**Kick-off: ride-on paver laying machine with closed cab**

Our customer hires machines to paving contractors. Their crews still lay most yards by hand, and backs give out. They want one driver to take a whole layer of concrete pavers off a pack, carry it over the finished paving and set it down at the laying edge. Drivers change weekly and the machine moves site by truck.

We plan 150 a year.

**The work**
- Layers up to 550 kg, 700 to 1,050 mm deep, in rows 1,100 mm long, mostly 80 mm thick
- Rows arrive flush; every second row must be laid offset by 100 mm
- Pick from packs up to 2.3 m high; set down at ground level
- Turn a layer to any heading, without end, up to 1 m above ground
- A layer must not drop if engine, hose or current fails

**The machine**
- 10 km/h on the level; drive and park on a 10% ramp with a full layer
- Outermost wheel turns within a 2.5 m radius
- All wheels keep carrying when one rear wheel stands 50 mm above the other
- Fresh paving must not shift under the wheels
- Restoring moment at least 1.33 times the overturning moment, at any reach and steering angle
- 1,635 kg with cab and gripping gear, without pavers
- Parked with its gripping gear on: 4.7 m long, 2.1 m wide, 2.3 m high. Without that gear it passes a 1.55 m gate
- A 10-hour shift on one filling; 12 V electrics
- Outdoors, -10 to 40 °C, rain and cement dust

**Our shop**
We build welded steel machines. There is money for two simple moulds and no press tools. Nothing longer than 700 mm goes on our lathes and mills; larger weldments get portable boring and reaming only.

## Design

**Half a tonne ahead of the wheels**

The layer has to land beyond the edge of the paving that carries the machine, so the load hangs well ahead of the front axle. With a gripping clamp of about 196 kg, a 550 kg layer makes 746 kg on the hook. That load sets the boom, the counterweight and most of the steel.

A fork-lift mast would lift it, but it would stand between the driver and the laying edge. I put a boom over the cab roof instead. It pivots on two posts behind the cab, 1,935 mm up, and two slim upright cylinders beside the windscreen raise it.

One rigid boom would have to swing about 44° to go from the ground to a 2.3 m pack. At a cylinder lever of 1.45 m that is 1.1 m of stroke. A closed cylinder needs some 170 mm more than its stroke, and there is only 1.11 m between its pins with the boom down. So the boom has two stages: 37° at the posts and another 38° in a nose 1,406 mm long.

The greatest reach from the posts is 2.94 m, where the load makes 746 × 9.81 × 2.94 = 21.5 kN m. Boom and nose add about 3. Two single-acting cylinders of 40 mm bore give 2 × 1,257 mm² × 8.5 MPa = 21.4 kN at their 85 bar relief. Their lever is 1.34 m at the top and about 1.45 m lower down, so they give 28.5 kN m at worst. The relief valve also stops a layer above about 780 kg at full reach. That is too late to guard the machine: at full lock about 680 kg already tip it there, and when straight about 800 kg do, which leaves hardly any margin. Fully extended, a 30 mm rod treated as 2.04 m long buckles at 19.7 kN, against 10.7 kN on each cylinder.

The nose needs 746 × 9.81 × 1.406 = 10.3 kN m when level, plus its own weight. One 80/40 cylinder pulls it up with 3,770 mm² × 15 MPa = 56.5 kN at a lever of at least 276 mm, which is 15.6 kN m. Its pull goes into a ridge above each frame. These ridges are solid bar; the other long members are S355 tube, sawn and welded.

The clamp must stay level through all this. A parallel linkage would need a second set of bars and pins through both stages. A free hanger needs one pin. It has to swing 64° at the highest pick and its stops allow 68°. Two polyurethane discs damp it.

**Keeping the tail down**

At full reach the hook is 1.85 m ahead of the front axle, so it overturns with 746 × 1.85 = 1,380 kg m before the boom is counted. The engine stands across the tail, but that isn't enough. Two steel slabs and a tail weight, about 490 kg together, sit on the rear axle at a mean 1.84 m and restore 900 kg m. Without them the loaded machine tips at full reach. A longer wheelbase would save weight, but it works against the turning radius.

**Turning on stones just laid**

A plain rear axle steered by 35° on this 1,680 mm wheelbase puts the outer wheel on a radius of 3.6 m. A hinged link alone still gives 3.5 m, at the outer front wheel. I use the link and turn the axle again. A box-section link swings 35° about a kingpin behind the front axle, and a crossed tie rod turns the rear axle by the same angle once more. The outer rear wheel then runs at 2.2 m.

Two cross-connected 40/25 cylinders give 4.4 kN m at 125 bar. Whether that turns the tyres at standstill on rough ground is to be tested. The kingpin runs in two 30214 taper roller bearings and is held at both ends, below by a bolted stay. The bearing housings are turned before the link is welded, because the link is too long for our machines.

Each rear wheel has its own carrier, and a balance bar joins the two: as one rises, the other drops. At 8° each way, with the wheel 248 mm from its pin, the difference is 69 mm.

The front wheels carry the load, so they drive. Two 250 cm³ motors of 600 N m pull with 1,200 / 0.26 = 4.6 kN. The ramp asks 2.5 kN of 2,560 kg, plus rolling resistance. Spring-applied brakes of 900 N m each hold 6.9 kN together. Tyres 255 mm wide spread the weight.

**Gripping forty loose stones**

One wide jaw would bear on the longest line of stones from front to rear and leave its neighbours loose. Six arms at 200 mm pitch each have their own 25 mm cylinder. At 60 bar each claw gets about 500 N m, or 4.5 kN at the jaw 110 mm below its pin. Six make 27 kN, so two gripped faces hold 550 kg with a friction coefficient of only 0.10. Check valves in the manifold and on each cylinder lock the grip. The rear claws sit on solid 30 × 30 slides, pinned in 25 mm steps from 700 to 1,050 mm.

A hinged bar on each side squares the layer. Four rollers on each bar leave alternate rows offset by 100 mm. Four rows of the heaviest layer resist with about 275 kg × 9.81 × 0.6 = 1.6 kN; the bar pushes with 1.84 kN.

A bought rotator of 800 N m turns the clamp. Layer and clamp have an inertia of about 200 kg m², so reaching 90°/s in one second takes some 310 N m. Its rotary union lets it turn without end.

**Making, piping and servicing it**

At 150 a year, plates are laser cut and folded, and tubes are sawn. The covers have flat facets, so they fold from 2 mm aluminium. The two moulds go to the ABS cab roof, which is vacuum formed, and the 45 litre HDPE fuel tank, which is rotomoulded. Boom pivots share one 25 mm pin of 42CrMo4 steel. Engine, pumps, wheel motors, cylinders, valves, seat and lamps are bought.

Hoses run forward in one tray under the floor and most cables in another. Eight hoses climb behind the cab and follow the boom: two end at the nose cylinder, and six come down the right nose arm to the rotator. Four more loop from the rotator to the clamp through quick couplers.

Assembly starts with the welded frame, then link and rear axle, wheels, engine bay, driver's place, cab, panels and bonnet. Boom and nose follow, and the clamp is built on a bench and hung last. The bonnet hinges at the tail, and the deck is open beneath the drain plugs of sump and oil tank.

**Against the brief**

- Layer of 550 kg: met by cylinders and grip. Thick stones are held only near their top, which is to be tested. The strength and fatigue life of boom, nose and their welds aren't shown yet and have to be worked out before release.
- Layer depth: met; the slides' pin holes run from 700 to 1,050 mm.
- 100 mm offset: met for eight rows of 80 mm stones in a layer 900 mm deep. At 550 kg the push has little to spare and is to be tested. **Missed** for other row widths, which need side bars drilled to suit; their holes and length can be worked out once the customer names the widths.
- Pack height: met; an 80 mm layer is gripped with its top at 2.6 m.
- Ground level: met, at 8.1° of the boom's 11° downward travel.
- Endless turning up to 1 m: met with the second stage lowered. Even then the clamp's handles would meet the nose arms from about 1.5 m, so high layers are picked square and turned lower down.
- No dropped layer: load-holding, hose-burst and check valves cover engine, current and the boom's hoses, to be tested. A hose that burst between the clamp's manifold and a claw would open that claw, so each claw cylinder has a pilot-operated check valve on its gripping port, which goes through the same test.
- Speed: met, 730°/s on a 520 mm tyre is 11.9 km/h.
- Ramp: met for pull and brakes; the margin against tipping forward on the way down is to be tested. At full reach the hook shifts 0.19 m forward, which leaves at best 1.17 × 1.85 / 2.04 = 1.06 at full lock; the machine's own 1,810 kg, centred some 0.8 m up, shift 0.08 m forward too and take off another 1,810 × 0.08 / (746 × 2.04) = 0.1, so it would tip. On a ramp the layer must hang low and point uphill, so the driver goes down in reverse, and the cut-off under Stability must read the slope too.
- Turning radius: met at the wheels, 2.2 m. The high tail sweeps 2.7 m and the clamp's handles about 3.1 m, and the driver must know it. One mirror would leave the right tail corner unseen, so there is one on each side.
- Rear wheel step: met, 69 mm.
- Fresh paving: to be tested. At full reach and steered straight, each front wheel carries (2,560 − 0.33 × 1,380 / 1.68) / 2 = 1,140 kg. At full lock the weights swing aside and one front wheel carries much more; that load has to be worked out, and a tyre pressure and load rating to suit it settled first.
- Stability: **missed**. I estimate 1.54 with the boom low and straight, 1.33 at full reach and 1.17 there at full lock, because the weights swing aside with the steered axle. Heavy layers must be carried low, where full lock gives 1.34. The slabs and the tail weight are 130 mm thick for this: with 40 kg less, full reach would give 1.33 − 40 × 1.81 / 1,380 = 1.28, and full lock with the boom low 1.34 − 40 × 1.46 / 1,200 = 1.29. A load-moment cut-off must stop any movement of boom, nose, steering or wheels that would go below 1.33, with heavier layers too, and slow the wheels gradually to a halt before it blocks the steering, as a hard stop at full reach would tip the machine. Its sensors for load, angles and slope and its valve in the steering have to be worked out. The weight leaves nothing to spare, and a layer from a high pack passes nearly full reach on its way down, where the cut-off could hold it up: a tipping test must settle the weight. The model below doesn't have the cut-off, the side bars for other rows, the speed limit, the lashing eyes or the cab's wiper, heater and ventilation yet; these, the proof of strength and fatigue life, and the customer's answer on the mass hold up its release.
- Mass: **missed**. The parts add up to about 1,920 kg, 17% over. Less counterweight would worsen the stability. Can the customer accept that mass?
- Parked size: met; about 4.1 m long, 1.87 m over the clamp's handles and 2.04 m high with the clamp on the ground. Lashing eyes for the truck aren't in the model yet and must be added.
- Gate: met, 1.43 m over both mirrors. Without the clamp and at full lock the lighter front wheel keeps only about 65 kg, so it must be driven gently. **Missed** for speed in a turn: the controller must limit it as the link turns, and how far has to be worked out.
- Shift: met by estimate; half power burns about 2.6 l/h, or 17 hours.
- 12 V: met for what is drawn; fans, lamps and controller take 13 + 7 + 3.4 + 0.9 + 2 + 7.5 = 33.8 A of the alternator's 40 A. What the fuel solenoid, a wiper and a heater's fan add is still to be summed, and may call for a larger alternator.
- Weather and dust: **missed** in the cab, which has a washer bottle but no wiper, heater or ventilation so far; it needs all three for rain, frost and heat. The rest is to be tested.

design.py (build123d, millimetres) builds the pieces and their assembly, and ends with product, the parts list, where each made piece names the folder of its shop programs. Its other words: bodies: what moves as one, the first standing still; joins: how the copies of a body hold; joints: a tree, each at 0 in the pose drawn; stops: copies that meet at the end of a range; loops: pins that close a linkage; rolls: how it runs on the floor; cables: drawn only; order: each copy with the way it comes from, and how far; show: about six seconds of the product at work; along: threaded on before the wire is fixed; yearly: how many are made in a year; spec: the ratings, loads, sizes and flows of such a product; drives: what moves each axis; tools: tool points with their payload. Part 1 of 7:

FILE: design.py
"""Ride-on paver laying machine with closed cab, two-stage boom, endless rotator and six-arm clamp.

X runs across the machine toward its left side, Y rearward from the front axle, Z up. Of a pair of copies the left one comes first.
"""
import math
from collections import namedtuple
from contextlib import contextmanager

from build123d import *


# Stock sections: width, height, wall. Round tube has no height, solid bar no wall.
FRAME_TUBE, SILL_TUBE, BOOM_TUBE, RAIL_TUBE, ARM_TUBE, CLAMP_TUBE = (60, 60, 4), (60, 60, 3), (60, 60, 5), (60, 60, 6), (40, 80, 4), (50, 50, 3)
CAB_TUBE, PILLAR_TUBE, SCREEN_TUBE, DOOR_TUBE = (40, 40, 2), (40, 60, 2), (30, 30, 2), (20, 20, 2)
TRUSS_TUBE, GRIP_TUBE, SLIDE_TUBE, LEG_TUBE, ALIGN_BAR = (40, 40, 3), (40, 40, 4), (30, 30, 4), (30, 30, 3), (20, 30, 3)
SWING_SHAFT, SLIDE_BAR = (60, 40, 3), (30, 30, None)  # a grip slide is solid, and welded to its claw seat all round with a throat of 8
STAY_TUBE, NOSE_TIE_TUBE, SOCKET_TUBE, HANDLE_TUBE, GRAB_BAR = (48, None, 4), (38, None, 3), (36, None, 4), (27, None, 2), (16, None, None)
STRAP_BAR, STRAP_R = (30, 3, None), 5
RIDGE_BAR, APEX_BAR = (50, 60, None), (80, 50, None)
STEM_BAR, TIE_BAR, HINGE_BAR, PUSH_BAR, FOOT_BAR, MIRROR_BAR = (15, 30, None), (30, None, 8), (20, None, None), (30, None, 3), (30, None, 8), (12, None, None)
BOSS_BAR, KEEPER_BAR = (40, None, None), (8, 8, None)
SKIN, COVER, FLOOR_T, ARCH_T, BULKHEAD_T, DECK_T, WEB_T, LUG_T, FACE_T, DISC_T, EYE_T = 2, 3, 3, 3, 4, 6, 8, 10, 12, 15, 20  # sheet and plate
GLASS_T, BEAD = 5, (18, 3)

# Wheels: tyre 20.5 x 10-10, five bolts M14 on 140, pilot 94
WIDTH, WHEELBASE, TYRE_D, TYRE_W = 1350, 1680, 520, 255
AXLE_Z, WHEEL_X = TYRE_D / 2, (WIDTH - TYRE_W) / 2
BEAD_D, RIM_D, HUB_X, WHEEL_DISC, WHEEL_PCD, WHEEL_PILOT, HUB_D = 254, 288, 570, 6, 140, 94, 170
MOTOR_PILOT, MOTOR_PCD, BRAKE_D = 125, 160, 156

# Pivots of boom, carriers and large cylinders: a pin of 25 through two lugs and a bushed eye; a keeper beside a flat of its head stops it from turning
PIN_D, BUSH_D, FORK_GAP, LUG_REACH, LUG_R, EYE_R = 25, 28, 22, 45, 25, 28
FORK_W = FORK_GAP + 2 * LUG_T
PIN_PLAY, END_PLAY, PIN_HEAD, PIN_FLATS, KEEPER_LONG = 0.06, 0.2, (36, 8), 30, 18

# Main frame
WEB_X, SILL_X, FLOOR_Z, WING_Z, SEAT_Z, DECK_Z = 390, 600, 495, 576, 664, 845  # the heights are undersides of sheets
WELL_X, EDGE_X = WEB_X + WEB_T, SILL_X + FRAME_TUBE[0] / 2
HALF_TUBE = FRAME_TUBE[0] / 2
BEAM_X, BEAM_Z = SILL_X - HALF_TUBE, FLOOR_Z - HALF_TUBE
FRONT_Y, WING_Y, SILL_Y, SEAT_Y, KNEE_Y, SLOPE_Y, POST_Y, TAIL_Y = -270, 110, 290, 385, 880, 900, 1090, 1890
BEAM_YS, POST_FOOT_Z, TOP_BEAM_Z, BELLY_Z, KEEL_Z, ARCH_R = (360, 820), 735, 1840, 170, 405, 285
AXLE_BOX_Y, KING_PLATE_Z, KING_PLATE_T = 82, 440, 12
TRAY_W, TRAY_YS, TRAY_Z, TRAY_TONGUE = 158, (170, 880), 409, 160  # two trays carry hoses and cables over the steering link and the tie rod
DECK_Y, DECK_RIM, COVER_GAP = POST_Y - HALF_TUBE, 50, 3  # bonnet and seat box clear the welded frame by this gap
DECK_TOP, FLOOR_TOP = DECK_Z + DECK_T, FLOOR_Z + FLOOR_T

# Steering link, turntable and pendulum carriers
KING_Y, STEER, LINK_Z, LINK_HIGH, LINK_WIDE, LINK_WEB_X, LINK_END_R, HOUSING_D = 200, 35, 305, 90, 130, 50, 100, 160
LINK_LONG, HOUSING_BAND = WHEELBASE - KING_Y, HOUSING_D + 8
TIE_ARM, TIE_Z, ROD_END_W, ROD_END_REACH = 200, 383, 21, 42
TIE_SKEW = math.asin(2 * TIE_ARM / LINK_LONG)
STEER_BASE_X, STEER_LUG_Y = 230, 720
# The weights stand behind the rear kingpin, as far back as the tyres reach. With driver and fluids the machine restores 1.54 times the moment of clamp and heaviest layer
# with the boom down, and 1.33 times at full reach; at full lock these are 1.34 and 1.17.
WEIGHT_REAR, AXLE_BEAM_SIZE, BLOCK, TAIL_BLOCK, SLAB_T, SLAB_NOTCH = TYRE_D / 2, (700, 380), (680, 252), (560, 270), 130, (110, 65)
KING_STAY, KING_STAY_GAP, KING_JOURNAL, LEDGE, LEDGE_BOLTS, STAY_FIXING = (620, 170, 110), 3, 60, (125, 160), (576, 64), 400  # the stay holds the front kingpin's lower end; length, width at the middle and at the ends
CARRIER_X, CARRIER_Z, CHEEK_Y, CARRIER_REACH, BALANCE_DROP, PENDULUM = 300, 290, 90, 85, 90, 8
GUARD_R, GUARD_ARC, GUARD_X = 282, 140, 670
Bearing = namedtuple("Bearing", "bore od t inner outer corner collar thread pitch nut nut_h seal span")  # a pair of taper roller bearings with their shaft; span: between the cones' backs
KING = Bearing(70, 125, 26.25, 24, 21, 2, 90, 65, 2, 85, 15, 12, 135)  # 30214, nut KMFE 13
STUB = Bearing(40, 80, 19.75, 18, 16, 1.5, 50, 35, 1.5, 52, 11.5, 10, 90)  # 30208, nut KMFE 7
CONE_TIGHT, CUP_TIGHT, RUBBER_TIGHT = 0.02, 0.05, 0.3  # seats k6 and P7, and the oversize of seals and covers; the nut holds cones and cups against their shoulders
KING_COLLAR, KING_SPIGOT, STUB_SHOULDER_X, BEARING_LIP = 32, 80, 475, 20

# Boom, in its own frame about the rear pivot; nose, in its own frame about the second pivot
BOOM_Z, BOOM_TILT, LIFT, STAGE = 1935, 2.2, (-11, 26), (0, 38)
RAIL_FRONT, LIFT_EYE, NOSE_EYE, BOOM_APEX = -1365, (-1454, -56), (-1527, -99), (-940, 160)
RAIL_REAR, BOOM_X, STAY_XS, RIDGE_X = -LUG_REACH - HALF_TUBE, 620, (520, 120), 165
CANOPY_FOOT_X, CANOPY_PEAK, CANOPY_TAIL = 584, (320, -1542, 281), (105, 62)
NOSE_TILT, NOSE_LONG, NOSE_ARM_XS, HEAD_PLATE_Y, NOSE_APEX_Z, NOSE_APEX_X = 20, 1406, (545, 55), -1190, 300, 250
NOSE_BEAM_Y, NOSE_APEX_REAR = -LUG_REACH - ARM_TUBE[0] / 2, -40
NOSE_TIE_ENDS, NOSE_STRUT_XS = ((205, 298), (40, 95)), (470, 215)
NOSE_RIDGE, NOSE_LIP, NOSE_SKIRT, NOSE_TUCK = (-28, 362), (-602, 236), (20, 275, 10, 54), 95
HEAD_W, HEAD_LOW, HEAD_HIGH, HEAD_GAP, HEAD_R, HANGER, HANGER_STOP_R, ROTATOR_EAR, ROTATOR_END = 190, -55, 135, 150, 50, (-68, 20), 38, 44, 262
DAMPER_D, DAMPER_T, DAMPER_SQUEEZE = 54, 4, 0.5  # swing damper

# Bought cylinders: bore, rod, tube, pin, eye, eye's width, neck, closed length, stroke
Ram = namedtuple("Ram", "bore rod tube pin eye wide neck closed stroke")
LIFT_RAM = Ram(40, 30, 50, PIN_D, 2 * EYE_R, EYE_T, 55, 1108, 935)
STAGE_RAM = Ram(80, 40, 90, PIN_D, 2 * EYE_R, EYE_T, 34, 425, 205)
STEER_RAM = Ram(40, 25, 50, PIN_D, 2 * EYE_R, EYE_T, 34, 450, 260)
GRIP_RAM = Ram(25, 16, 35, 16, 32, 38, 24, 230, 100)
PUSH_RAM = Ram(25, 16, 35, 16, 32, 38, 24, 235, 45)
SWING_RAM = Ram(40, 20, 50, 16, 32, 38, 24, 315, 200)  # it bottoms with the side bar up, well before its crank's dead centre
GAS_STRUT = Ram(15, 8, 18, 8, 16, 10, 14, 285, 200)

# Cab and panels
CAB_X, CAB_TOP, PILLAR_FOOT_Y, PILLAR_LEAN, B_POST_Y, C_POST_Y, C_POST_Z, WAIST_Z, PAD_T = 530, 1700, -192, 5.8, 680, 1030, 830, 1480, 6
CAB_HALF = CAB_TUBE[0] / 2
CAB_SKIN, CAB_REAR, ROOF_Z, ROOF_FRONT = CAB_X + CAB_HALF, C_POST_Y + CAB_HALF, CAB_TOP + CAB_TUBE[1], -150
ROOF_HIGH, ROOF_RIM, ROOF_T = 65, 40, 4
SCREEN_X, SCREEN_LOW, SCREEN_HIGH, SCREEN_R = 515, 30, 1105, 90
HINGE_X, HINGE_Y, HINGE_ZS, DOOR_OPEN, DOOR_R, LOCK_Z, MAGNET_Z = 575, 658, (780, 1560), 174, 60, 1355, 1650
LOCK_BACK, STRIKER_IN, STRIKER_D, LOCK_LEVER = 16, 11, 8, 14  # lock and striker behind the pillar and inside the door frame
DOOR_HANDLE_BACK, DOOR_HANDLE_LONG, DOOR_HANDLE_OUT, GLASS_WASHER = 40, 140, 38, (18, 6.4, 1.6)
DOOR_CORNERS = [(645, 1685), (-35, 1685), (-133, 715), (300, 690), (500, 530), (645, 530)]
GRAB_R, MIRROR_R = 40, 50
GRAB_CORNERS = [(-78, 1290), (500, 1290), (500, 1130), (652, 1130)]
PANEL_Y, PANEL_XS, PANEL_ZS, PANEL_RIM, LAMP_X, LAMP_Z, LAMP, GRILLE, GRILLE_Z = -310, (500, 455), (605, 485, 210), 28, 305, 466, (160, 95), (410, 135), 345
BONNET_X, BONNET_Z, BONNET_R, LOUVRE_W = 560, 1470, 30, 10  # no finger passes a louvre
BONNET_OPEN, BONNET_HINGE_X, BONNET_HINGE, KNUCKLE_R, LATCH_AT, LATCH_LONG, CAM, CAM_SQUARE = 70, 360, (60, 60, 3), 5, (1270, 915), 14, (40, 18, 3), 8  # hinged at the tail, and past its balance when open
STRUT_AT, STRUT_FOOT_Z, STRUT_STANDOFF = (1820, 968), 912, 18
QUARTER_CORNERS = [(850, 520), (905, 520), (1048, 792), (1048, 1290), (1016, 1290)]

# What the covers hide
ENGINE_AT, ENGINE_FEET, MOUNT_H = (190, 1560, 1040), (-300, 340, 390), 40
OIL_TANK_AT, OIL_TANK, OIL_LEVEL, OIL_DRAIN_X, TANK_BOSS, SUMP_PLUG = (320, 1250), (350, 200, 420), 330, 130, (36, 12), (-315, -45)
FUEL_TANK_Y, FUEL_TANK, FUEL_R, FUEL_WALL, FUEL_WAIST, STRAP_X = 642, (764, 426, 158), 20, 5, (150, 28, 8), 230
FILLER_AT, FILLER_D, FILLER_H, FILLER_HOSE, SPIGOT = (-601, 1170, 990), 60, 60, 38, 45  # filler and vent are outside the cab, behind the right boom post
Spigot = namedtuple("Spigot", "x z flange hole tube dip long")  # on the fuel tank's back; its tube dips by so many degrees
INLET, BREATHER, PICK_UP = Spigot(-330, 108, 56, 32, 0, 0, 0), Spigot(-280, 122, 28, 12, 8, -20, 70), Spigot(300, 108, 50, 20, 10, 35, 165)
BATTERY_AT, BATTERY = (-410, 1245), (242, 175, 190)
HOSE_WINDOWS, HOSE_WINDOW_X, HOSE_WINDOW_Z, HOSE_Z, LIFT_HOSE_HOLE, BONNET_WINDOW = ((-65, 1150), (290, 1410)), 305, 398, 421, (-228, 462), (-230, 1150)
SEAT_WINDOW, SLOPE_WINDOW, FILLER_WINDOW, LAMP_WINDOW_X = (-200, 250), (285, 128), (1080, 640), -280
SUCTION_HOSE, CHARGE_HOSE, MAIN_HOSE, LIFT_HOSE, UNION_WALL = 35, 28, 20, 19, 2  # outside diameters of DN25, DN19, and DN12 with two braids and with one
AIR_ELBOW, AIR_ELBOW_R, AIR_SPIGOT, AIR_HOSE = (44, None, None), 35, 50, 52
LANES = {"pedal": 238, "brake": 245, "lift": 260, "steering": (276, 290), "travel": (368, 348, 308, 328)}  # in the left tray; the right one takes the cables
WINDOW_R, HOSE_GUIDE, HOSE_TIES = 12, (150, 24), (620, 900)
CONSOLE_Y, CONSOLE, EAR = -40, (250, 200, 440), 35
COLUMN_TILT, COLUMN_KNEE, COLUMN_LONG, GROMMET_D = 28, 70, 190, 14
GLAND_YS, BOARD_PLUG_X, CONTROLLER_EAR_Y = (-19, 9, 29), 61, -42
CONTROLLER_UP, CONTROLLER, BOARD, BOARD_HOLES, BOARD_Z = 94, (170, 110, 45), (150, 90, 1.6), (140, 80), 10

# Clamp, in a frame under the head pin with the floor at its z = 0; the arms stand at ARM_PITCH
ARMS, ARM_PITCH, SPAN, LAYER, LAYER_Z, ROWS, SHIFT = 6, 200, 900, (1210, 80), 400, 8, 100
JAW_BITE, JAW_DEPTH = 0.04, 57  # how far the jaws press into the stones, and how far these sink until they are clear of them
CLAMP_FRONT, CLAMP_REAR, CLAMP_Z, CLAMP_X, RUNNER_XS, TOWER_YS, TOWER_Z = -270, 310, 775, 620, (200, 400), (-160, 160), 950
GRIP_Z, CLAW_Y, ARM_ENDS, SLIDE_LONG, SPANS, JAW_Z, JAW_W, STEM_LONG = 540, -290, (-310, 360), 540, range(700, 1051, 25), 425, 195, 165
LEVER_EYE, LEVER_FACE, LEVER_X, JAW_REACH, GRIP_BASE, CLAW = (95, 155), 33, 24.5, 35, (100, 600), (-6, 25)
CLAW_BOLTS, FACE_PLATE = (30, 70), (58, 110)
JAW_Y, FIXED_REACH = CLAW_Y - LEVER_FACE - FACE_T + JAW_REACH, 65
CLAMP_PIN_D, CLAMP_PIN_LONG, CLAMP_LUG, SPAN_PIN_D, HANDLE_PIN_D, CLAW_BUSH_D, SWING_BUSH_D = 16, 60, 70, 12, 8, 22, 23
SWING_X, SWING, SWING_RAIL, LEG_YS, CRANK_R, CRANK_RISE, SWING_BASE, STUD_YS = 660, (0, 130), (65, -320), (-130, 230, 290), 110, 27, (245, 850), (-187, 260)
RAIL_SPACER, ROLLER_SLEEVE, SLEEVE_HOLE = (22, 17, 23.7), (16, 11, 18), 16.5  # neither the studs' nuts nor the rollers' bolts squeeze a hollow tube
CRANK_HUB_R, STUD_D, STUD_LONG, STUD_GAP = 45, 16, 140, 1  # a stud is locked in a nut that is welded to its side bar, and ends this gap short of the bar
PUSH_Z, PUSH_BEHIND, PUSH_REACH, PUSH_EYE, PUSH_BASE_Z, PUSH_LONG, PUSH_SLIDE_LONG, PUSH_SOCKET_YS, PUSH_PIN_Y, PUSH = 545, 130, (186, -48.5), (115, 70), 845, 960, 700, (185, 335), 235, (0, 18)
SOCKET_X, SOCKET_RISE, SOCKET_LONG, HANDLE_IN, HANDLE_LEG, HANDLE_END, HANDLE_R = 235, 50, 120, 30, 650, (920, 1335), 70
YOKE_DROP, YOKE_EAR, YOKE_TILT, CHAIN_WIRE, CHAIN_PITCH, CHAIN_W, CHAIN_LINKS, CHAIN_PIN, CLEVIS = 329, 6, 12, 8, 24, 28, 5, 12, 34
SHIM_D, SHIM_T = 50, 0.95  # two shims fill the rotator's fork, so that its torque reaches the yoke by the faces
# Clamp and layer balance HANG_Y behind the frame's origin. There the rotator stands, and a pair of chains on each side spreads to holes before and behind that line.
HANG_Y, CHAIN_TOP_SPREAD, CHAIN_FOOT_SPREAD, TILT_HOLES = 120, 70, 240, range(-120, 271, 30)
COUPLER_XS, COUPLER, UNION_Z = (135, 175), (30, 80), -228
FOOT_STEM_RISE, ROLLER_D, ROLLER_HOLE = 70, 30, 30
YOKE_X = RUNNER_XS[0] + CAB_HALF + LUG_T / 2

# Standard fasteners: thread -> across flats, height of the bolt's head, of the nut, of the lock nut
HEXAGON = {5: (8, 3.5, 4.7, 6.2), 6: (10, 4, 5.2, 7), 8: (13, 5.3, 6.8, 9.2), 10: (16, 6.4, 8.4, 11.4), 12: (18, 7.5, 10.8, 14.4), 14: (21, 8.8, 12.8, 17), 16: (24, 10, 14.8, 19.6), 20: (30, 12.5, 18, 24)}
BUTTON = {3: (5.7, 1.65), 4: (7.6, 2.2), 5: (9.5, 2.75), 6: (10.5, 3.3), 8: (14, 4.4)}
SHOULDER = {8: (6, 11, 13, 5.5), 12: (10, 16, 18, 8), 16: (12, 18, 24, 10)}  # shoulder -> thread, its length, head, its height
RIVET_NUT, RIVET_SINK = {4: (6, 10.5, 4.5), 6: (9, 16, 6.5), 8: (11, 18, 8)}, 0.6  # thread -> hole, length, threaded length
WELD_NUT = {6: (18.5, 7.5), 8: (22.5, 9.6)}  # thread -> flange, height
PANEL_HOLE = {6: 7.5, 8: 10}  # room for the stray of a welded frame
CLEAR = {3: 3.4, 4: 4.5, 5: 5.5, 6: 6.6, 8: 9, 10: 11, 12: 13.5, 14: 15.5, 16: 17.5}


# ---------------------------------------------------------------- places

X, Y, Z = Vector(1, 0, 0), Vector(0, 1, 0), Vector(0, 0, 1)
BELOW, ABOVE = (Align.CENTER, Align.CENTER, Align.MAX), (Align.CENTER, Align.CENTER, Align.MIN)
FLIP = Rot(180, 0, 0)


def at(point, z=Z, x=None):
    """A place with its own z, and x as near to the given way as that allows."""
    z = Vector(z).normalized()
    x = Vector(x or (Y if abs(z.X) > 0.9 else X))
    return Location(Plane(point, x - z * x.dot(z), z))


def spot(place, *point):
    return (place * Pos(*point)).position


def way(place, direction):
    return spot(place, *direction) - place.position


def polar(r, degrees):
    return r * math.cos(math.radians(degrees)), r * math.sin(math.radians(degrees))


def across(v):
    return Vector(-v.X, v.Y, v.Z)


def pair(*places, flat=False):
    """These places, then the same on the machine's other side. The piece is symmetric about its XZ plane, or, if flat, about its XY plane."""
    return [*places, *(at(across(p.position), across(way(p, Z)) * (-1 if flat else 1), across(way(p, X))) for p in places)]


def within(frames, places):
    return [frame * place for frame in (frames if isinstance(frames, list) else [frames]) for place in places]


def lifted(places, by):
    return [p * Pos(0, 0, by) for p in places]


def behind(places, grip):
    """Where the nuts of these bolts stand."""
    return [p * Pos(0, 0, -grip) * FLIP for p in places]


def grid(x, y, z=0):
    return [Pos(i * x / 2, j * y / 2, z) for i in ((1, -1) if x else (0,)) for j in ((1, -1) if y else (0,))]


def ring_of(pcd, count, z=0, start=0):
    return [Pos(*polar(pcd / 2, start + 360 * k / count), z) for k in range(count)]


def fork(*pivots, gap=FORK_GAP, t=LUG_T):
    return [p * Pos(0, 0, s * (gap + t) / 2) for p in pivots for s in (1, -1)]


Member = namedtuple("Member", "section long start end place")


def member(section, a, b, up=Z, start=None, end=None):
    """A sawn length from a to b. start and end are the normals of its cuts, if these aren't square."""
    along = (Vector(b) - Vector(a)).normalized()
    place = at(a, Vector(up) - along * along.dot(Vector(up)), along)
    cuts = [way(place.inverse(), Vector(n or along).normalized()) for n in (start, end)]
    return Member(section, (Vector(b) - Vector(a)).length, *(n * math.copysign(1, n.X) for n in cuts), place)


# ---------------------------------------------------------------- sketches and features

def outline(*corners, plane=Plane.XY):
    """A sketch through corners (x, y); a third number rounds that corner, or chamfers it if negative."""
    with BuildSketch(plane) as sketch:
        Polygon(*[c[:2] for c in corners], align=None)
        for x, y, r in (c for c in corners if len(c) > 2):
            (fillet if r > 0 else chamfer)(sketch.vertices().sort_by_distance((x, y, 0))[0], abs(r))
    return sketch.sketch


def around(*circles):
    """A sketch that is wrapped anticlockwise round circles (x, y, r) and corners (x, y, 0)."""
    normals = []
    for (x, y, r), (u, v, s) in zip(circles, [*circles[1:], circles[0]]):
        turn = math.atan2(v - y, u - x) - math.acos((r - s) / math.hypot(u - x, v - y))
        normals.append(Vector(math.cos(turn), math.sin(turn)))
    with BuildSketch() as sketch:
        with BuildLine():
            for k, (x, y, r) in enumerate(circles):
                centre, before, after, (u, v, s) = Vector(x, y), normals[k - 1], normals[k], circles[(k + 1) % len(circles)]
                if r:
                    TangentArc(centre + before * r, centre + after * r, tangent=Z.cross(before))
                Line(centre + after * r, Vector(u, v) + after * s)
        make_face()
    return sketch.sketch


def half_section(*corners):
    return outline(*corners, plane=Plane.XZ)


def section(stock, plane=Plane.YZ):
    w, h, wall = stock
    with BuildSketch(plane) as sketch:
        if h is None:
            Circle(w / 2)
            if wall:
                Circle(w / 2 - wall, mode=Mode.SUBTRACT)
        elif wall:
            RectangleRounded(w, h, 1.5 * wall)
            RectangleRounded(w - 2 * wall, h - 2 * wall, 0.5 * wall, mode=Mode.SUBTRACT)
        else:
            Rectangle(w, h)
    return sketch.sketch


def sawn(m):
    """A length of stock along X with both its cuts."""
    spare = 3 * m.section[0]
    extrude(section(m.section, Plane.YZ.offset(-spare)), m.long + 2 * spare, dir=X)
    split(bisect_by=Plane((0, 0, 0), z_dir=m.start), keep=Keep.TOP)
    split(bisect_by=Plane((m.long, 0, 0), z_dir=m.end), keep=Keep.BOTTOM)


def bent(stock, points, radius):
    """Tube or rod bent through the points."""
    a, b, c = (Vector(p) for p in points[:3])
    with BuildLine() as path:
        FilletPolyline(*points, radius=radius)
    sweep(section(stock, Plane(a, (b - a).cross(c - b), b - a)), path.wire())


def folded(facets, t, r, outside):
    """Sheet folded along the edges that its facets share. The corners lie on the skin that, on the first facet, looks toward outside."""
    facets = [[Vector(p) for p in f] for f in facets]
    sides = lambda f: zip(f, [*f[1:], f[0]])
    normal = lambda f: sum((a.cross(b) for a, b in sides(f)), Vector()).normalized()
    facets[0] = facets[0] if normal(facets[0]).dot(outside) > 0 else facets[0][::-1]
    folds = []
    for j in range(1, len(facets)):
        i, a, b, c, d = next((i, a, b, c, d) for i in range(j) for a, b in sides(facets[i]) for c, d in sides(facets[j])
                             if max((p - a).cross((b - a).normalized()).length for p in (c, d)) < 0.01 and 0 < ((c + d) / 2 - a).dot(b - a) < (b - a).dot(b - a))
        along = (b - a).normalized()
        facets[j] = facets[j] if (d - c).dot(along) < 0 else facets[j][::-1]
        ends = sorted((p - a).dot(along) for p in (a, b, c, d))[1:3]
        n, m = normal(facets[i]), normal(facets[j])
        convex = n.cross(m).dot(along) > 0
        folds.append((i, j, a, along, ends, n, m, convex, (r + t * convex) * math.tan(math.radians(n.get_angle(m)) / 2)))
    faces = [Face(Wire.make_polygon(f)) for f in facets]
    for i, j, a, along, ends, n, m, convex, setback in folds:
        relief = (a + along * (ends[0] - r - 3 * t), a + along * (ends[1] + r + 3 * t))
        for k, inward in ((i, n.cross(along)), (j, along.cross(m))):
            faces[k] = (faces[k] - Face(Wire.make_polygon([relief[0] - inward, relief[1] - inward, relief[1] + inward * setback, relief[0] + inward * setback]))).faces().sort_by(SortBy.AREA)[-1]
    for face, facet in zip(faces, facets):
        extrude(face, t, dir=-normal(facet))
    for i, j, a, along, ends, n, m, convex, setback in folds:
        roots = (a + n.cross(along) * setback, a + along.cross(m) * setback)
        spans = [[(Vector(v) - root).dot(along) for v in faces[k].vertices() if (Vector(v) - root).cross(along).length < 0.01] for k, root in zip((i, j), roots)]
        p, q = (roots[0] + along * s for s in (max(ends[0], *map(min, spans)), min(ends[1], *map(max, spans))))
        revolve(Face(Wire.make_polygon([p, q, q - n * t, p - n * t])), Axis(p + n * (-r - t if convex else r), n.cross(m)), n.get_angle(m))


def strip(profile, x0, x1):
    """The facets of a strip from x0 to x1 that follows a profile of (y, z)."""
    return [[(x0, *a), (x1, *a), (x1, *b), (x0, *b)] for a, b in zip(profile, profile[1:])]


def both_sides(*facets):
    return [*facets, *([(-x, y, z) for x, y, z in f] for f in facets)]


def holes(screws, d, depth, on=Location()):
    """Holes under these screws, in a piece that stands at on."""
    with Locations(*[on.inverse() * s for s in screws]):
        Cylinder(d / 2, depth, align=BELOW, mode=Mode.SUBTRACT)


def rivet_holes(screws, d, grip, on):
    """Countersunk holes in one wall of a tube, for the rivet nuts of screws that clamp a thickness grip."""
    r = RIVET_NUT[d][0] / 2
    with Locations(*[on.inverse() * s for s in lifted(screws, -grip)]):
        Cylinder(r, 6, align=BELOW, mode=Mode.SUBTRACT)
        Cone(r, r + RIVET_SINK, RIVET_SINK, align=BELOW, mode=Mode.SUBTRACT)


def through(d, *points):
    with Locations(*points):
        Hole(d / 2)


def slots(long, wide, places, depth=20):
    for place in places:
        with BuildSketch(Plane(place)) as slot:
            RectangleRounded(long, wide, min(wide / 2 - 1, WINDOW_R))
        extrude(slot.sketch, depth / 2, both=True, mode=Mode.SUBTRACT)


def windows(name, on=Location()):
    """The openings for hoses that have this name, in a piece that stands at on."""
    long, wide, t, places = WINDOWS[name]
    slots(long, wide, [on.inverse() * p for p in places], 2 * t + 2)


def block(low, high, r=0, edges=None, mode=Mode.ADD):
    """A box between two corners, with all its edges rounded, or those along one axis."""
    with BuildPart(mode=Mode.PRIVATE) as box:
        with Locations((Vector(low) + Vector(high)) / 2):
            Box(*(abs(b - a) for a, b in zip(low, high)))
        if r:
            fillet(box.edges().filter_by(edges) if edges else box.edges(), r)
    add(box.part, mode=mode)


def drum(d, a, b, mode=Mode.ADD):
    with Locations(at(a, Vector(b) - Vector(a))):
        Cylinder(d / 2, (Vector(b) - Vector(a)).length, align=ABOVE, mode=mode)


def nozzles(ports, d=18, long=16):
    """Hose unions or plugs that end at these ports."""
    with Locations(*ports):
        Cylinder(d / 2, long, align=BELOW)


def hexagon(flats):
    with BuildSketch() as sketch:
        RegularPolygon(flats / 2, 6, major_radius=False)
    return sketch.sketch


# ---------------------------------------------------------------- layout: tubes, pivots and screws

KEEPER = member(KEEPER_BAR, *[(-(PIN_FLATS + KEEPER_BAR[0]) / 2 - END_PLAY, s * KEEPER_LONG / 2, KEEPER_BAR[1] / 2) for s in (-1, 1)])  # seen from under the head of its pin
SIDE_PLATE = at((WEB_X + WEB_T / 2, 0, 0), X)
RISER_WAY = Vector(0, POST_Y - KNEE_Y, POST_FOOT_Z - BEAM_Z).normalized()
FRONT_BEAM = member(FRAME_TUBE, (-EDGE_X, FRONT_Y + HALF_TUBE, WING_Z - HALF_TUBE), (EDGE_X, FRONT_Y + HALF_TUBE, WING_Z - HALF_TUBE))
CROSS_BEAM = member(SILL_TUBE, (-BEAM_X, 0, 0), (BEAM_X, 0, 0))
SILL = member(SILL_TUBE, (SILL_X, SILL_Y, BEAM_Z), (SILL_X, KNEE_Y, BEAM_Z), X, end=Y + RISER_WAY)
RISER = member(SILL_TUBE, (SILL_X, KNEE_Y, BEAM_Z), (SILL_X, POST_Y, POST_FOOT_Z), X, Y + RISER_WAY, Z + RISER_WAY)
POST = member(FRAME_TUBE, (SILL_X, POST_Y, POST_FOOT_Z), (SILL_X, POST_Y, BOOM_Z - LUG_REACH - WEB_T), X, Z + RISER_WAY)
AXLE_PLATE, BULKHEAD = at((0, AXLE_BOX_Y + FACE_T / 2, AXLE_Z), -Y), at((0, -AXLE_BOX_Y - BULKHEAD_T / 2, AXLE_Z), -Y)
LIFT_TEE, TEE_PORTS = at((240, -AXLE_BOX_Y - BULKHEAD_T, 420), -Y), [at((0, 0, -30), -Z), at((32, 0, 18), X), at((-32, 0, 18), -X)]
TRAYS = grid(2 * WEB_X - TRAY_W, 0, TRAY_Z)
KING_PLATE = Pos(0, KING_Y, KING_PLATE_Z + KING_PLATE_T / 2)
SLOPE = [(SLOPE_Y, FLOOR_TOP), (DECK_Y - FLOOR_T, DECK_Z - 2 * HALF_TUBE)]
SLOPE_WAY = (Vector(0, *SLOPE[1]) - Vector(0, *SLOPE[0])).normalized()
SLOPE_FACE = at((0, *SLOPE[0]), X.cross(SLOPE_WAY))  # its y runs up the slope


def slope_y(z):
    return SLOPE_Y + (z - FLOOR_TOP) * SLOPE_WAY.Y / SLOPE_WAY.Z


WHEELS = [p for y in (0, WHEELBASE) for p in pair(at((WHEEL_X, y, AXLE_Z), X))]
WHEEL_BOLTS = ring_of(WHEEL_PCD, 5, HUB_X - WHEEL_X + WHEEL_DISC, 36)
MOTORS = pair(at((WELL_X, 0, AXLE_Z), X, Z))
HUBS = pair(at((WELL_X, 0, AXLE_Z), X))
MOTOR_BOLTS = behind(ring_of(MOTOR_PCD, 4, 0, 45), WEB_T)
MOTOR_PORTS, BRAKE_PORT = [at((0, s * 25, -166), -Z) for s in (1, -1)], at((36, 0, -166), -Z)

# A spindle's own z runs from the back of its first cone toward its nut.
KINGS = [at((0, y, KING_PLATE_Z - KING_COLLAR), -Z) for y in (KING_Y, WHEELBASE)]
STUBS = pair(at((STUB_SHOULDER_X, WHEELBASE, AXLE_Z), X))
NIPPLE = at((HOUSING_D / 2, 0, 38), X)


def housing_end(b):
    return b.span + b.nut_h + b.seal + 5


STAY_TOP = KINGS[0].position.Z - housing_end(KING) - KING_STAY_GAP
KING_STAY_PLACE = Pos(0, KING_Y, STAY_TOP - FACE_T / 2)
KING_STAY_BOLTS = behind(within(KING_STAY_PLACE, grid(*LEDGE_BOLTS)), FACE_T / 2)
LEDGES = pair(Pos(WEB_X - LEDGE[0] / 2, AXLE_BOX_Y + FACE_T + LEDGE[1] / 2, STAY_TOP + EYE_T / 2), flat=True)
TIE_PINS = [Vector(s * TIE_ARM * math.cos(TIE_SKEW), y + s * TIE_ARM * math.sin(TIE_SKEW), TIE_Z) for s, y in ((1, KING_Y), (-1, WHEELBASE))]
TIE_WAY = (TIE_PINS[1] - TIE_PINS[0]).normalized()
ROD_ENDS = [at(p, Z, TIE_WAY * s) for p, s in zip(TIE_PINS, (1, -1))]
TIE_BOLTS = behind(ROD_ENDS, ROD_END_W / 2)
TIE_BOSS = member(BOSS_BAR, (0, 0, TIE_Z + ROD_END_W / 2), (0, 0, KING_PLATE_Z), Y)
TIE_BOSSES = [Pos(p.X, p.Y) * TIE_BOSS.place for p in TIE_PINS]
TIE_ROD = member(TIE_BAR, TIE_PINS[0] + TIE_WAY * ROD_END_REACH, TIE_PINS[1] - TIE_WAY * ROD_END_REACH)
STEER_BASES = pair(at((STEER_BASE_X, AXLE_BOX_Y + FACE_T + LUG_REACH, LINK_Z), Z, Y))
STEER_EYE_X = LINK_WEB_X + DECK_T / 2 + LUG_REACH
STEER_EYES, STEER_ARMS = pair(at((STEER_EYE_X, STEER_LUG_Y, LINK_Z), Z, X)), fork(Pos(0, STEER_LUG_Y, LINK_Z))
LINK_WEB = at((LINK_WEB_X, (KING_Y + WHEELBASE) / 2, LINK_Z), X)
AXLE_BEAM = Pos(0, WHEELBASE, KING_PLATE_Z + EYE_T / 2)
CARRIER_PIVOTS = pair(*[at((CARRIER_X, WHEELBASE + s * CHEEK_Y, CARRIER_Z), Y * s, -Z) for s in (1, -1)])
CHEEKS = pair(*[at((CARRIER_X, WHEELBASE + s * CHEEK_Y, CARRIER_Z), -Y) for s in (1, -1)], flat=True)
BALANCE = at((0, WHEELBASE + CHEEK_Y, CARRIER_Z - BALANCE_DROP), Y)
BALANCE_PINS = pair(BALANCE * Pos(CARRIER_X, 0))
BALANCE_SPACER = member(BOSS_BAR, *[spot(BALANCE, 0, 0, s * FORK_GAP / 2) for s in (-1, 1)])
CARRIER_FACE_X = CARRIER_X + CARRIER_REACH

BOOM = Pos(0, POST_Y, BOOM_Z) * Rot(-BOOM_TILT, 0, 0)
NOSE = Pos(spot(BOOM, 0, *NOSE_EYE)) * Rot(NOSE_TILT, 0, 0)
HEAD_PIN = spot(NOSE, 0, -NOSE_LONG, 0)
BOOM_BEAM = member(BOOM_TUBE, (-BOOM_X, 0, 0), (BOOM_X, 0, 0))
BOOM_RAIL = member(RAIL_TUBE, (BOOM_X - HALF_TUBE, RAIL_FRONT + HALF_TUBE, 0), (BOOM_X - HALF_TUBE, RAIL_REAR - HALF_TUBE, 0))
BOOM_RIDGE = member(RIDGE_BAR, (-RIDGE_X, *BOOM_APEX), (RIDGE_X, *BOOM_APEX))


def stay(a, b, tube=STAY_TUBE):
    """A round tube between two faces that look along Y, turned so that both cuts are plain mitres."""
    return member(tube, a, b, Y.cross(Vector(b) - Vector(a)), Y, Y)


BOOM_STRUT = stay((STAY_XS[0], RAIL_FRONT + HALF_TUBE, 0), (STAY_XS[1], BOOM_APEX[0] - RIDGE_BAR[0] / 2, BOOM_APEX[1]))
BOOM_STAY = stay((STAY_XS[1], BOOM_APEX[0] + RIDGE_BAR[0] / 2, BOOM_APEX[1]), (STAY_XS[0], RAIL_REAR - HALF_TUBE, 0))
RAIL_MIDDLE = (RAIL_FRONT + RAIL_REAR) / 2
CANOPY_SCREWS = [Pos(SILL_X, RAIL_MIDDLE + 380 * (k - 1.5), HALF_TUBE + SKIN) for k in range(4)]
NOSE_BEAM = member(ARM_TUBE, (-BOOM_X, NOSE_BEAM_Y, 0), (BOOM_X, NOSE_BEAM_Y, 0))
NOSE_ARM = member(ARM_TUBE, (NOSE_ARM_XS[0], NOSE_BEAM_Y - ARM_TUBE[0] / 2, 0), (NOSE_ARM_XS[1], HEAD_PLATE_Y, 0), Z, Y, Y)
NOSE_APEX = member(APEX_BAR, *[(s * NOSE_APEX_X, NOSE_APEX_REAR - APEX_BAR[0] / 2, NOSE_APEX_Z) for s in (-1, 1)])
NOSE_STRUT = member(TRUSS_TUBE, (NOSE_STRUT_XS[0], NOSE_BEAM_Y, ARM_TUBE[1] / 2), (NOSE_STRUT_XS[1], NOSE_BEAM_Y, NOSE_APEX_Z - APEX_BAR[1] / 2), Y, Z, Z)
NOSE_TIE = stay((NOSE_TIE_ENDS[0][0], NOSE_APEX_REAR - APEX_BAR[0], NOSE_TIE_ENDS[0][1]), (NOSE_TIE_ENDS[1][0], HEAD_PLATE_Y, NOSE_TIE_ENDS[1][1]), NOSE_TIE_TUBE)
NOSE_SCREWS = [NOSE_ARM.place * at((x, ARM_TUBE[0] / 2 + SKIN, 26), Y) for x in (50, 240)]
HEAD_PLATE, HEAD_BACK = at((0, HEAD_PLATE_Y - DISC_T / 2, 0), -Y), at((0, HEAD_PLATE_Y - DISC_T - LUG_T / 2, 0), -Y)
HEAD_BOLTS = [HEAD_BACK * Pos(0, 15) * p for p in grid(90, 80, LUG_T / 2)]
WORK_LAMP, WORK_LAMP_SCREWS = HEAD_BACK * Pos(0, 110, LUG_T / 2), grid(128, 0, 4)
BOOM_PIVOTS = pair(at((SILL_X, POST_Y, BOOM_Z), X, Z))
LIFT_BASES = pair(at((SILL_X, FRONT_Y - LUG_REACH, WING_Z - HALF_TUBE), X, -Y))
LIFT_EYES, NOSE_PIVOTS = (pair(BOOM * at((SILL_X, *eye), X)) for eye in (LIFT_EYE, NOSE_EYE))
CHEEK_PINS = [p * Rot(0, 0, 180) for p in (*LIFT_EYES, *NOSE_PIVOTS)]
STAGE_BASE = BOOM * at((0, BOOM_APEX[0] - RIDGE_BAR[0] / 2 - LUG_REACH, BOOM_APEX[1]), X, -Y)
STAGE_EYE = NOSE * at((0, NOSE_APEX_REAR + LUG_REACH, NOSE_APEX_Z), X, Y)

PILLAR_WAY = Vector(0, *polar(1, 90 - PILLAR_LEAN))
PILLAR_FOOT, B_FOOT = Vector(CAB_X, PILLAR_FOOT_Y, WING_Z + FLOOR_T + PAD_T + WEB_T), Vector(CAB_X, B_POST_Y, FLOOR_TOP + PAD_T + WEB_T)
PILLAR = member(PILLAR_TUBE, PILLAR_FOOT, PILLAR_FOOT + PILLAR_WAY * ((CAB_TOP - PILLAR_FOOT.Z) / PILLAR_WAY.Z), -Y, Z, Z)
B_POST = member(CAB_TUBE, B_FOOT, (CAB_X, B_POST_Y, CAB_TOP), Y)
C_POST = member(CAB_TUBE, (CAB_X, C_POST_Y, C_POST_Z), (CAB_X, C_POST_Y, CAB_TOP), Y)
ROOF_RAIL = member(CAB_TUBE, (CAB_X, ROOF_FRONT + 35, CAB_TOP + CAB_HALF), (CAB_X, CAB_REAR, CAB_TOP + CAB_HALF))
CAB_RAIL = member(CAB_TUBE, (CAB_HALF - CAB_X, 0, 0), (CAB_X - CAB_HALF, 0, 0))
CAB_FEET = pair(*[Pos(p - Z * WEB_T / 2) for p in (PILLAR_FOOT, B_FOOT)], flat=True)
CAB_BOLT = Pos(-55, 12, WEB_T / 2)
CAB_BOLTS = pair(*[p * CAB_BOLT for p in CAB_FEET[:2]])
ROOF_SCREWS = [Pos(CAB_X, y, ROOF_Z + ROOF_T) for y in (-40, 300, 640, 980)]
SCREEN = at(PILLAR_FOOT - X * CAB_X + X.cross(PILLAR_WAY) * (PILLAR_TUBE[1] + SCREEN_TUBE[1]) / 2, X.cross(PILLAR_WAY))
SCREEN_POINTS = [(0.25, SCREEN_LOW), (SCREEN_X, SCREEN_LOW), (SCREEN_X, SCREEN_HIGH), (-SCREEN_X, SCREEN_HIGH), (-SCREEN_X, SCREEN_LOW), (-0.25, SCREEN_LOW)]
SCREEN_SCREWS = [SCREEN * Pos(SCREEN_X + 5, y, SCREEN_TUBE[2] - SCREEN_TUBE[1] / 2) for y in (200, 570, 940)]
WALL_SCREWS = [at((x, CAB_REAR + SKIN, z), Y) for z in (C_POST_Z + CAB_HALF, WAIST_Z) for x in (-400, 0, 400)]
QUARTER_SCREWS = [at((CAB_SKIN + SKIN, C_POST_Y, z), X) for z in (900, 1240)]
DOOR_POINTS = [(DOOR_CORNERS[0][0], 950.25), *DOOR_CORNERS, (DOOR_CORNERS[0][0], 949.75)]
# A door's pieces are placed as on the shut left door, then mirrored, or folded back about its hinges.
FOLDED_BACK = Pos(HINGE_X, HINGE_Y) * Rot(0, 0, DOOR_OPEN) * Pos(-HINGE_X, -HINGE_Y)
DOOR_X = CAB_SKIN - DOOR_TUBE[0] / 2
HINGES = [Pos(HINGE_X, HINGE_Y, z) for z in HINGE_ZS]
LOCK = PILLAR.place * at(((LOCK_Z - PILLAR_FOOT.Z) / PILLAR_WAY.Z, 0, -PILLAR_TUBE[1] / 2), -Z, -Y)  # its x points out of the cab, its y down the pillar, its z rearward
LOCK_BODY = LOCK * Pos(0, 0, LOCK_BACK)
LOCK_SCREWS = [at((-4, y, 0), -X) for y in (-40, 40)]
STRIKER = LOCK * Pos(-STRIKER_IN, 0)
DOOR_HANDLE = LOCK_BODY * at((DOOR_TUBE[0] + GLASS_T, 0, DOOR_HANDLE_BACK), X, Y)
DOOR_HANDLE_FOOT = Pos(DOOR_HANDLE_LONG, 0)
MAGNET = FOLDED_BACK.inverse() * at((EDGE_X, POST_Y, MAGNET_Z), X)  # meets the boom post when the door is folded back
DOOR_STOP = at(spot(LOCK, 0, 320, 0), PILLAR_WAY, X)
MIRROR_POINTS = [(CAB_SKIN, -84, 1660), (640, -84, 1660), (700, -125, 1520), (675, -140, 1400)]
PANEL_SCREWS = pair(*[at((x, PANEL_Y, WING_Z - HALF_TUBE), -Y) for x in (150, 450)])
LAMPS = pair(at((LAMP_X, PANEL_Y, LAMP_Z), -Y))
LAMP_SCREWS = behind(grid(LAMP[0] - 16, 0), SKIN)
GRILLE_PLACE = at((0, PANEL_Y + SKIN + COVER / 2, GRILLE_Z), -Y)
GRILLE_SCREWS = within(GRILLE_PLACE, grid(GRILLE[0] + 24, GRILLE[1] - 50, SKIN + COVER / 2))
BONNET_FRONT = DECK_Y + 4
RIM_X, RIM_TOP = BONNET_X - SKIN - COVER_GAP, DECK_Z + DECK_RIM
BONNET_AXIS = at((0, TAIL_Y + KNUCKLE_R, RIM_TOP + COVER_GAP / 2), -X)
BONNET_HINGES = [Pos(s * BONNET_HINGE_X, 0) * at(BONNET_AXIS.position, Y, -X) for s in (1, -1)]  # their y points up
HINGE_SCREWS = [[Pos(0, s * 18) * p for p in grid(36, 0, BONNET_HINGE[2] - KNUCKLE_R)] for s in (-1, 1)]
BONNET_PADS = pair(Pos(BONNET_X + 2, POST_Y, DECK_Z) * FLIP)
LATCH, CAM_SCREW = at((-BONNET_X, *LATCH_AT), -X, -Y), Pos(0, 0, -LATCH_LONG - END_PLAY - CAM[2]) * FLIP
CATCH = at((1.5 * DECK_T - RIM_X, *LATCH_AT), -X, -Y)
STRUT_EYE = at((BONNET_X - SKIN - STRUT_STANDOFF, *STRUT_AT), X)
STRUT_OPEN = (BONNET_AXIS * Rot(0, 0, BONNET_OPEN) * BONNET_AXIS.inverse() * STRUT_EYE).position  # there the strut is at the end of its stroke
STRUT_FOOT = at((STRUT_OPEN.X, STRUT_OPEN.Y - math.sqrt((GAS_STRUT.closed + GAS_STRUT.stroke + 0.5) ** 2 - (STRUT_OPEN.Z - STRUT_FOOT_Z) ** 2), STRUT_FOOT_Z), -X, Z)
TAIL_LAMPS = within(Pos(0, TAIL_Y - 45, DECK_Z), grid(960, 0))
TAIL_LAMP_BOLTS = grid(60, 0, DECK_T)
SEAT_BOX_X = WELL_X + COVER_GAP + COVER
SEAT_BOX_BOLTS = pair(*[Pos(SEAT_BOX_X + 20, y, FLOOR_TOP + COVER) for y in (430, 595, 760)])
SEAT = Pos(0, 690, SEAT_Z + COVER)
SEAT_BOLTS = behind(grid(2 * FUEL_WAIST[0], 300), COVER)  # their heads lie in the waists of the tank
JOYSTICK = SEAT * Pos(-285, -230, 315)

ENGINE = Pos(ENGINE_AT)
MOUNTS = [Pos(ENGINE_AT[0] + ENGINE_FEET[0], ENGINE_AT[1], DECK_TOP) * p for p in grid(*ENGINE_FEET[1:])]
PUMP = ENGINE * at((0, 0, 0), X, Y)  # SAE B, two bolts on 146
GEAR_PUMP = PUMP * Pos(0, 0, 215)  # SAE A, two bolts on 106
PUMP_BOLTS, GEAR_PUMP_BOLTS = grid(146, 0, 15), grid(106, 0, 12)
PUMP_PORTS = [at((-78, y, z), -X) for y in (25, -25) for z in (90, 140)] + [at((0, 78, z), Y) for z in (100, 170)]
PUMP_PLUG, PUMP_BRAKE_PORT = at((78, 0, 140), X), at((-78, 0, 190), -X)
GEAR_PORTS = [at((-58, 0, 70), -X), at((0, 58, 70), Y)]
AIR_CLEANER, SILENCER = ENGINE * at((-110, 0, 255), X, Y), ENGINE * at((-300, 160, 250), Y)
CANISTER_BOLTS = grid(110, 0, 5)
RADIATOR, OIL_COOLER = Pos(-505, 1585, DECK_TOP), Pos(365, 1790, DECK_TOP) * Rot(0, 0, 90)
RADIATOR_SIZE, OIL_COOLER_SIZE, FAN_D, OIL_FAN_D = (60, 420, 500), (63, 280, 380), 350, 255
FAN, OIL_FAN = RADIATOR * at((RADIATOR_SIZE[0] / 2, 0, 260), X, Y), OIL_COOLER * at((OIL_COOLER_SIZE[0] / 2, 0, 230), X, Y)
OIL_TANK_PLACE = Pos(*OIL_TANK_AT, DECK_TOP)
OIL_TANK_BOLTS = grid(OIL_TANK[0] + 40, OIL_TANK[1] - 80, COVER)
OIL_FILTER = OIL_TANK_PLACE * Pos(0, 0, OIL_TANK[2])
OIL_FILTER_STUDS = grid(116, 0)
OIL_DRAIN, OIL_GLASS = Pos(OIL_DRAIN_X, 0) * FLIP, at((OIL_TANK[0] / 2, 0, OIL_LEVEL), X)
OIL_PORTS = [Rot(0, 0, turn) * at((0, 62, 40), Y) for turn in (-55, -10, 35, 125)]
VALVES, FUSE_BOX, BATTERY_PLACE = Pos(-85, 1262, DECK_TOP), Pos(470, 1675, DECK_TOP), Pos(*BATTERY_AT, DECK_TOP)
VALVE_BOLTS, FUSE_BOLTS, BATTERY_BOLTS = grid(200, 124, 8), grid(0, 120, 4), grid(0, BATTERY[1] + 50, COVER)
VALVE_PORTS = [Pos(-110 + 44 * k, y, 115) for k in range(6) for y in (-22, 22) if k != 1 or y < 0] + [Pos(152, y, 115) for y in (22, -22)]  # the lift's section is single-acting
FUEL_PLACE = Pos(0, FUEL_TANK_Y, FLOOR_TOP)
FILLER, FILLER_PORTS = Pos(FILLER_AT), [at((0, 0, -FILLER_H - SPIGOT), -Z), at((0, FILLER_D / 2 + 18, -42), Y)]
FILLER_BRACKET = FILLER * Pos(0, 0, -FILLER_H - DECK_T / 2)
PICK_UP_PORTS, INLET_PORT, BREATHER_PORT = grid(14, 0, 32), Pos(0, 0, SPIGOT), Pos(0, 0, 28)
FUEL_STRAPS = [FUEL_PLACE * p for p in grid(2 * STRAP_X, 0)]
STRAP_BOLTS = grid(0, FUEL_TANK[1] + 44, COVER)
CONSOLE_PLACE = Pos(0, CONSOLE_Y, FLOOR_TOP)

CONSOLE_BOLTS = grid(CONSOLE[0] + 40, CONSOLE[1] - 50, COVER)
DASH = CONSOLE_PLACE * Pos(0, 0, CONSOLE[2])
COLUMN = DASH * Pos(0, 38)
COLUMN_BOLTS = ring_of(82, 4, 6, 45)
STEERING_WHEEL = COLUMN * Pos(0, 0, COLUMN_KNEE) * Rot(-COLUMN_TILT, 0, 0) * Pos(0, 0, COLUMN_LONG)
ORBITROL_PORTS = [at((x, -56, z), -Y) for x in (22, -22) for z in (-72, -112)]
KEY, GAUGE, STOP = (DASH * Pos(x, -58) for x in (78, 0, -78))
PEDALS = within(Pos(0, -20, FLOOR_TOP), grid(500, 0))
PEDAL_BOLTS, PEDAL_PIVOT = grid(130, 0, 6), Pos(0, 0, 62) * Rot(-15, 0, 0)
BOTTLE = Pos(445, 70, WING_Z + FLOOR_T)
BOTTLE_BOLT = Pos(0, -48, 3)
CONTROLLER_PLACE = SLOPE_FACE * Pos(0, CONTROLLER_UP)
CONTROLLER_BOLTS, BOARD_SCREWS = [Pos(0, CONTROLLER_EAR_Y) * p for p in grid(CONTROLLER[0] + 24, 0, 4)], grid(*BOARD_HOLES, BOARD_Z + BOARD[2])
LID_SCREWS = grid(CONTROLLER[0] - 10, CONTROLLER[1] - 10, CONTROLLER[2] + COVER)
CONTROLLER_PORTS = [at((s * (CONTROLLER[0] / 2 + 14), y, 28), X * s) for s in (1, -1) for y in GLAND_YS]
PEDAL_HOLE = Pos(0, 72)


def cooler_bolts(size):
    return grid(0, size[1] + 30, 5)


def fan_screws(d):
    return ring_of(d + 40, 4, 4, 45)


def on_tank(spigot):
    """The place of a spigot on the fuel tank's back; its y points down."""
    return at((spigot.x, FUEL_TANK[1] / 2, spigot.z), Y)


def down_tube(spigot, by):
    """A point on the middle line of a spigot's tube."""
    return Vector(0, 0, -FUEL_WALL / 2) + Vector(0, *polar(by, spigot.dip - 90))


# Bolts that go into weld nuts under floor and deck, and the openings for hoses: length, width, the sheet's thickness, places on its face
FLOOR_BOLTS = [*within(CONSOLE_PLACE, CONSOLE_BOLTS), *within(PEDALS, PEDAL_BOLTS), *within(FUEL_STRAPS, STRAP_BOLTS)]
DECK_BOLTS = [*within(OIL_TANK_PLACE, OIL_TANK_BOLTS), *within(VALVES, VALVE_BOLTS), *within(BATTERY_PLACE, BATTERY_BOLTS), *within(RADIATOR, cooler_bolts(RADIATOR_SIZE)),
              *within(OIL_COOLER, cooler_bolts(OIL_COOLER_SIZE))]
WINDOWS = {
    "Axle": (156, 70, FACE_T, pair(at((HOSE_WINDOW_X, AXLE_BOX_Y + FACE_T, HOSE_WINDOW_Z), Y))),
    "Lamp": (40, 40, BULKHEAD_T, [at((LAMP_WINDOW_X, -AXLE_BOX_Y - BULKHEAD_T, HOSE_Z), -Y)]),
    "Filler": (110, 80, WEB_T, [at((-WELL_X, *FILLER_WINDOW), -X)]),
    "Side": (40, 40, WEB_T, pair(at((WELL_X, *LIFT_HOSE_HOLE), X))),
    "Console": (150, 110, FLOOR_T, [CONSOLE_PLACE * Pos(0, 20)]),
    "Slope": (170, 90, FLOOR_T, [SLOPE_FACE * Pos(s * SLOPE_WINDOW[0], SLOPE_WINDOW[1]) for s in (1, -1)]),
    "Valve": (230, 50, DECK_T, [Pos(*HOSE_WINDOWS[0], DECK_TOP)]),
    "Pump": (170, 80, DECK_T, [Pos(*HOSE_WINDOWS[1], DECK_TOP)]),
    "Seat": (40, 40, COVER, [SEAT * Pos(*SEAT_WINDOW)]),
    "Bonnet": (150, 250, SKIN, [Pos(BONNET_WINDOW[0], BONNET_FRONT, BONNET_Z)]),  # open to the front, so that the bonnet swings up past the hoses
}
HOSE_GUIDES = [BOOM * at((BONNET_WINDOW[0], y, HALF_TUBE), Z, Y) for y in (RAIL_FRONT, RAIL_REAR)]


CLAMP = Pos(0, HEAD_PIN.Y - HANG_Y, 0)
ROTATOR = Pos(HEAD_PIN)
HANGER_STOP = member(HINGE_BAR, (-HEAD_GAP / 2, 0, 0), (HEAD_GAP / 2, 0, 0))
HANGER_STOP_LEAD = math.degrees(math.asin((ROTATOR_EAR + HINGE_BAR[0]) / 2 / HANGER_STOP_R))
HANGER_STOPS = [ROTATOR * Rot(-limit - s * HANGER_STOP_LEAD, 0, 0) * Pos(0, 0, -HANGER_STOP_R) * HANGER_STOP.place for limit, s in zip(HANGER, (-1, 1))]
ROTATOR_PORTS = [at((x, -84, z), -Y) for z in (-95, -135) for x in (-36, 0, 36)]
UNION_PORTS = [at((s * x, -20, UNION_Z), -Y) for s in (1, -1) for x in COUPLER_XS]
YOKE = ROTATOR * at((0, 0, -YOKE_DROP), -Y)
CHAIN_SPAN = CHAIN_LINKS * CHAIN_PITCH + 2 * CLEVIS
CHAIN_TOP = HEAD_PIN.Z - YOKE_DROP - YOKE_EAR
CHAIN_FOOT_Z = CHAIN_TOP - math.sqrt(CHAIN_SPAN ** 2 - ((CHAIN_FOOT_SPREAD - CHAIN_TOP_SPREAD) / 2) ** 2)
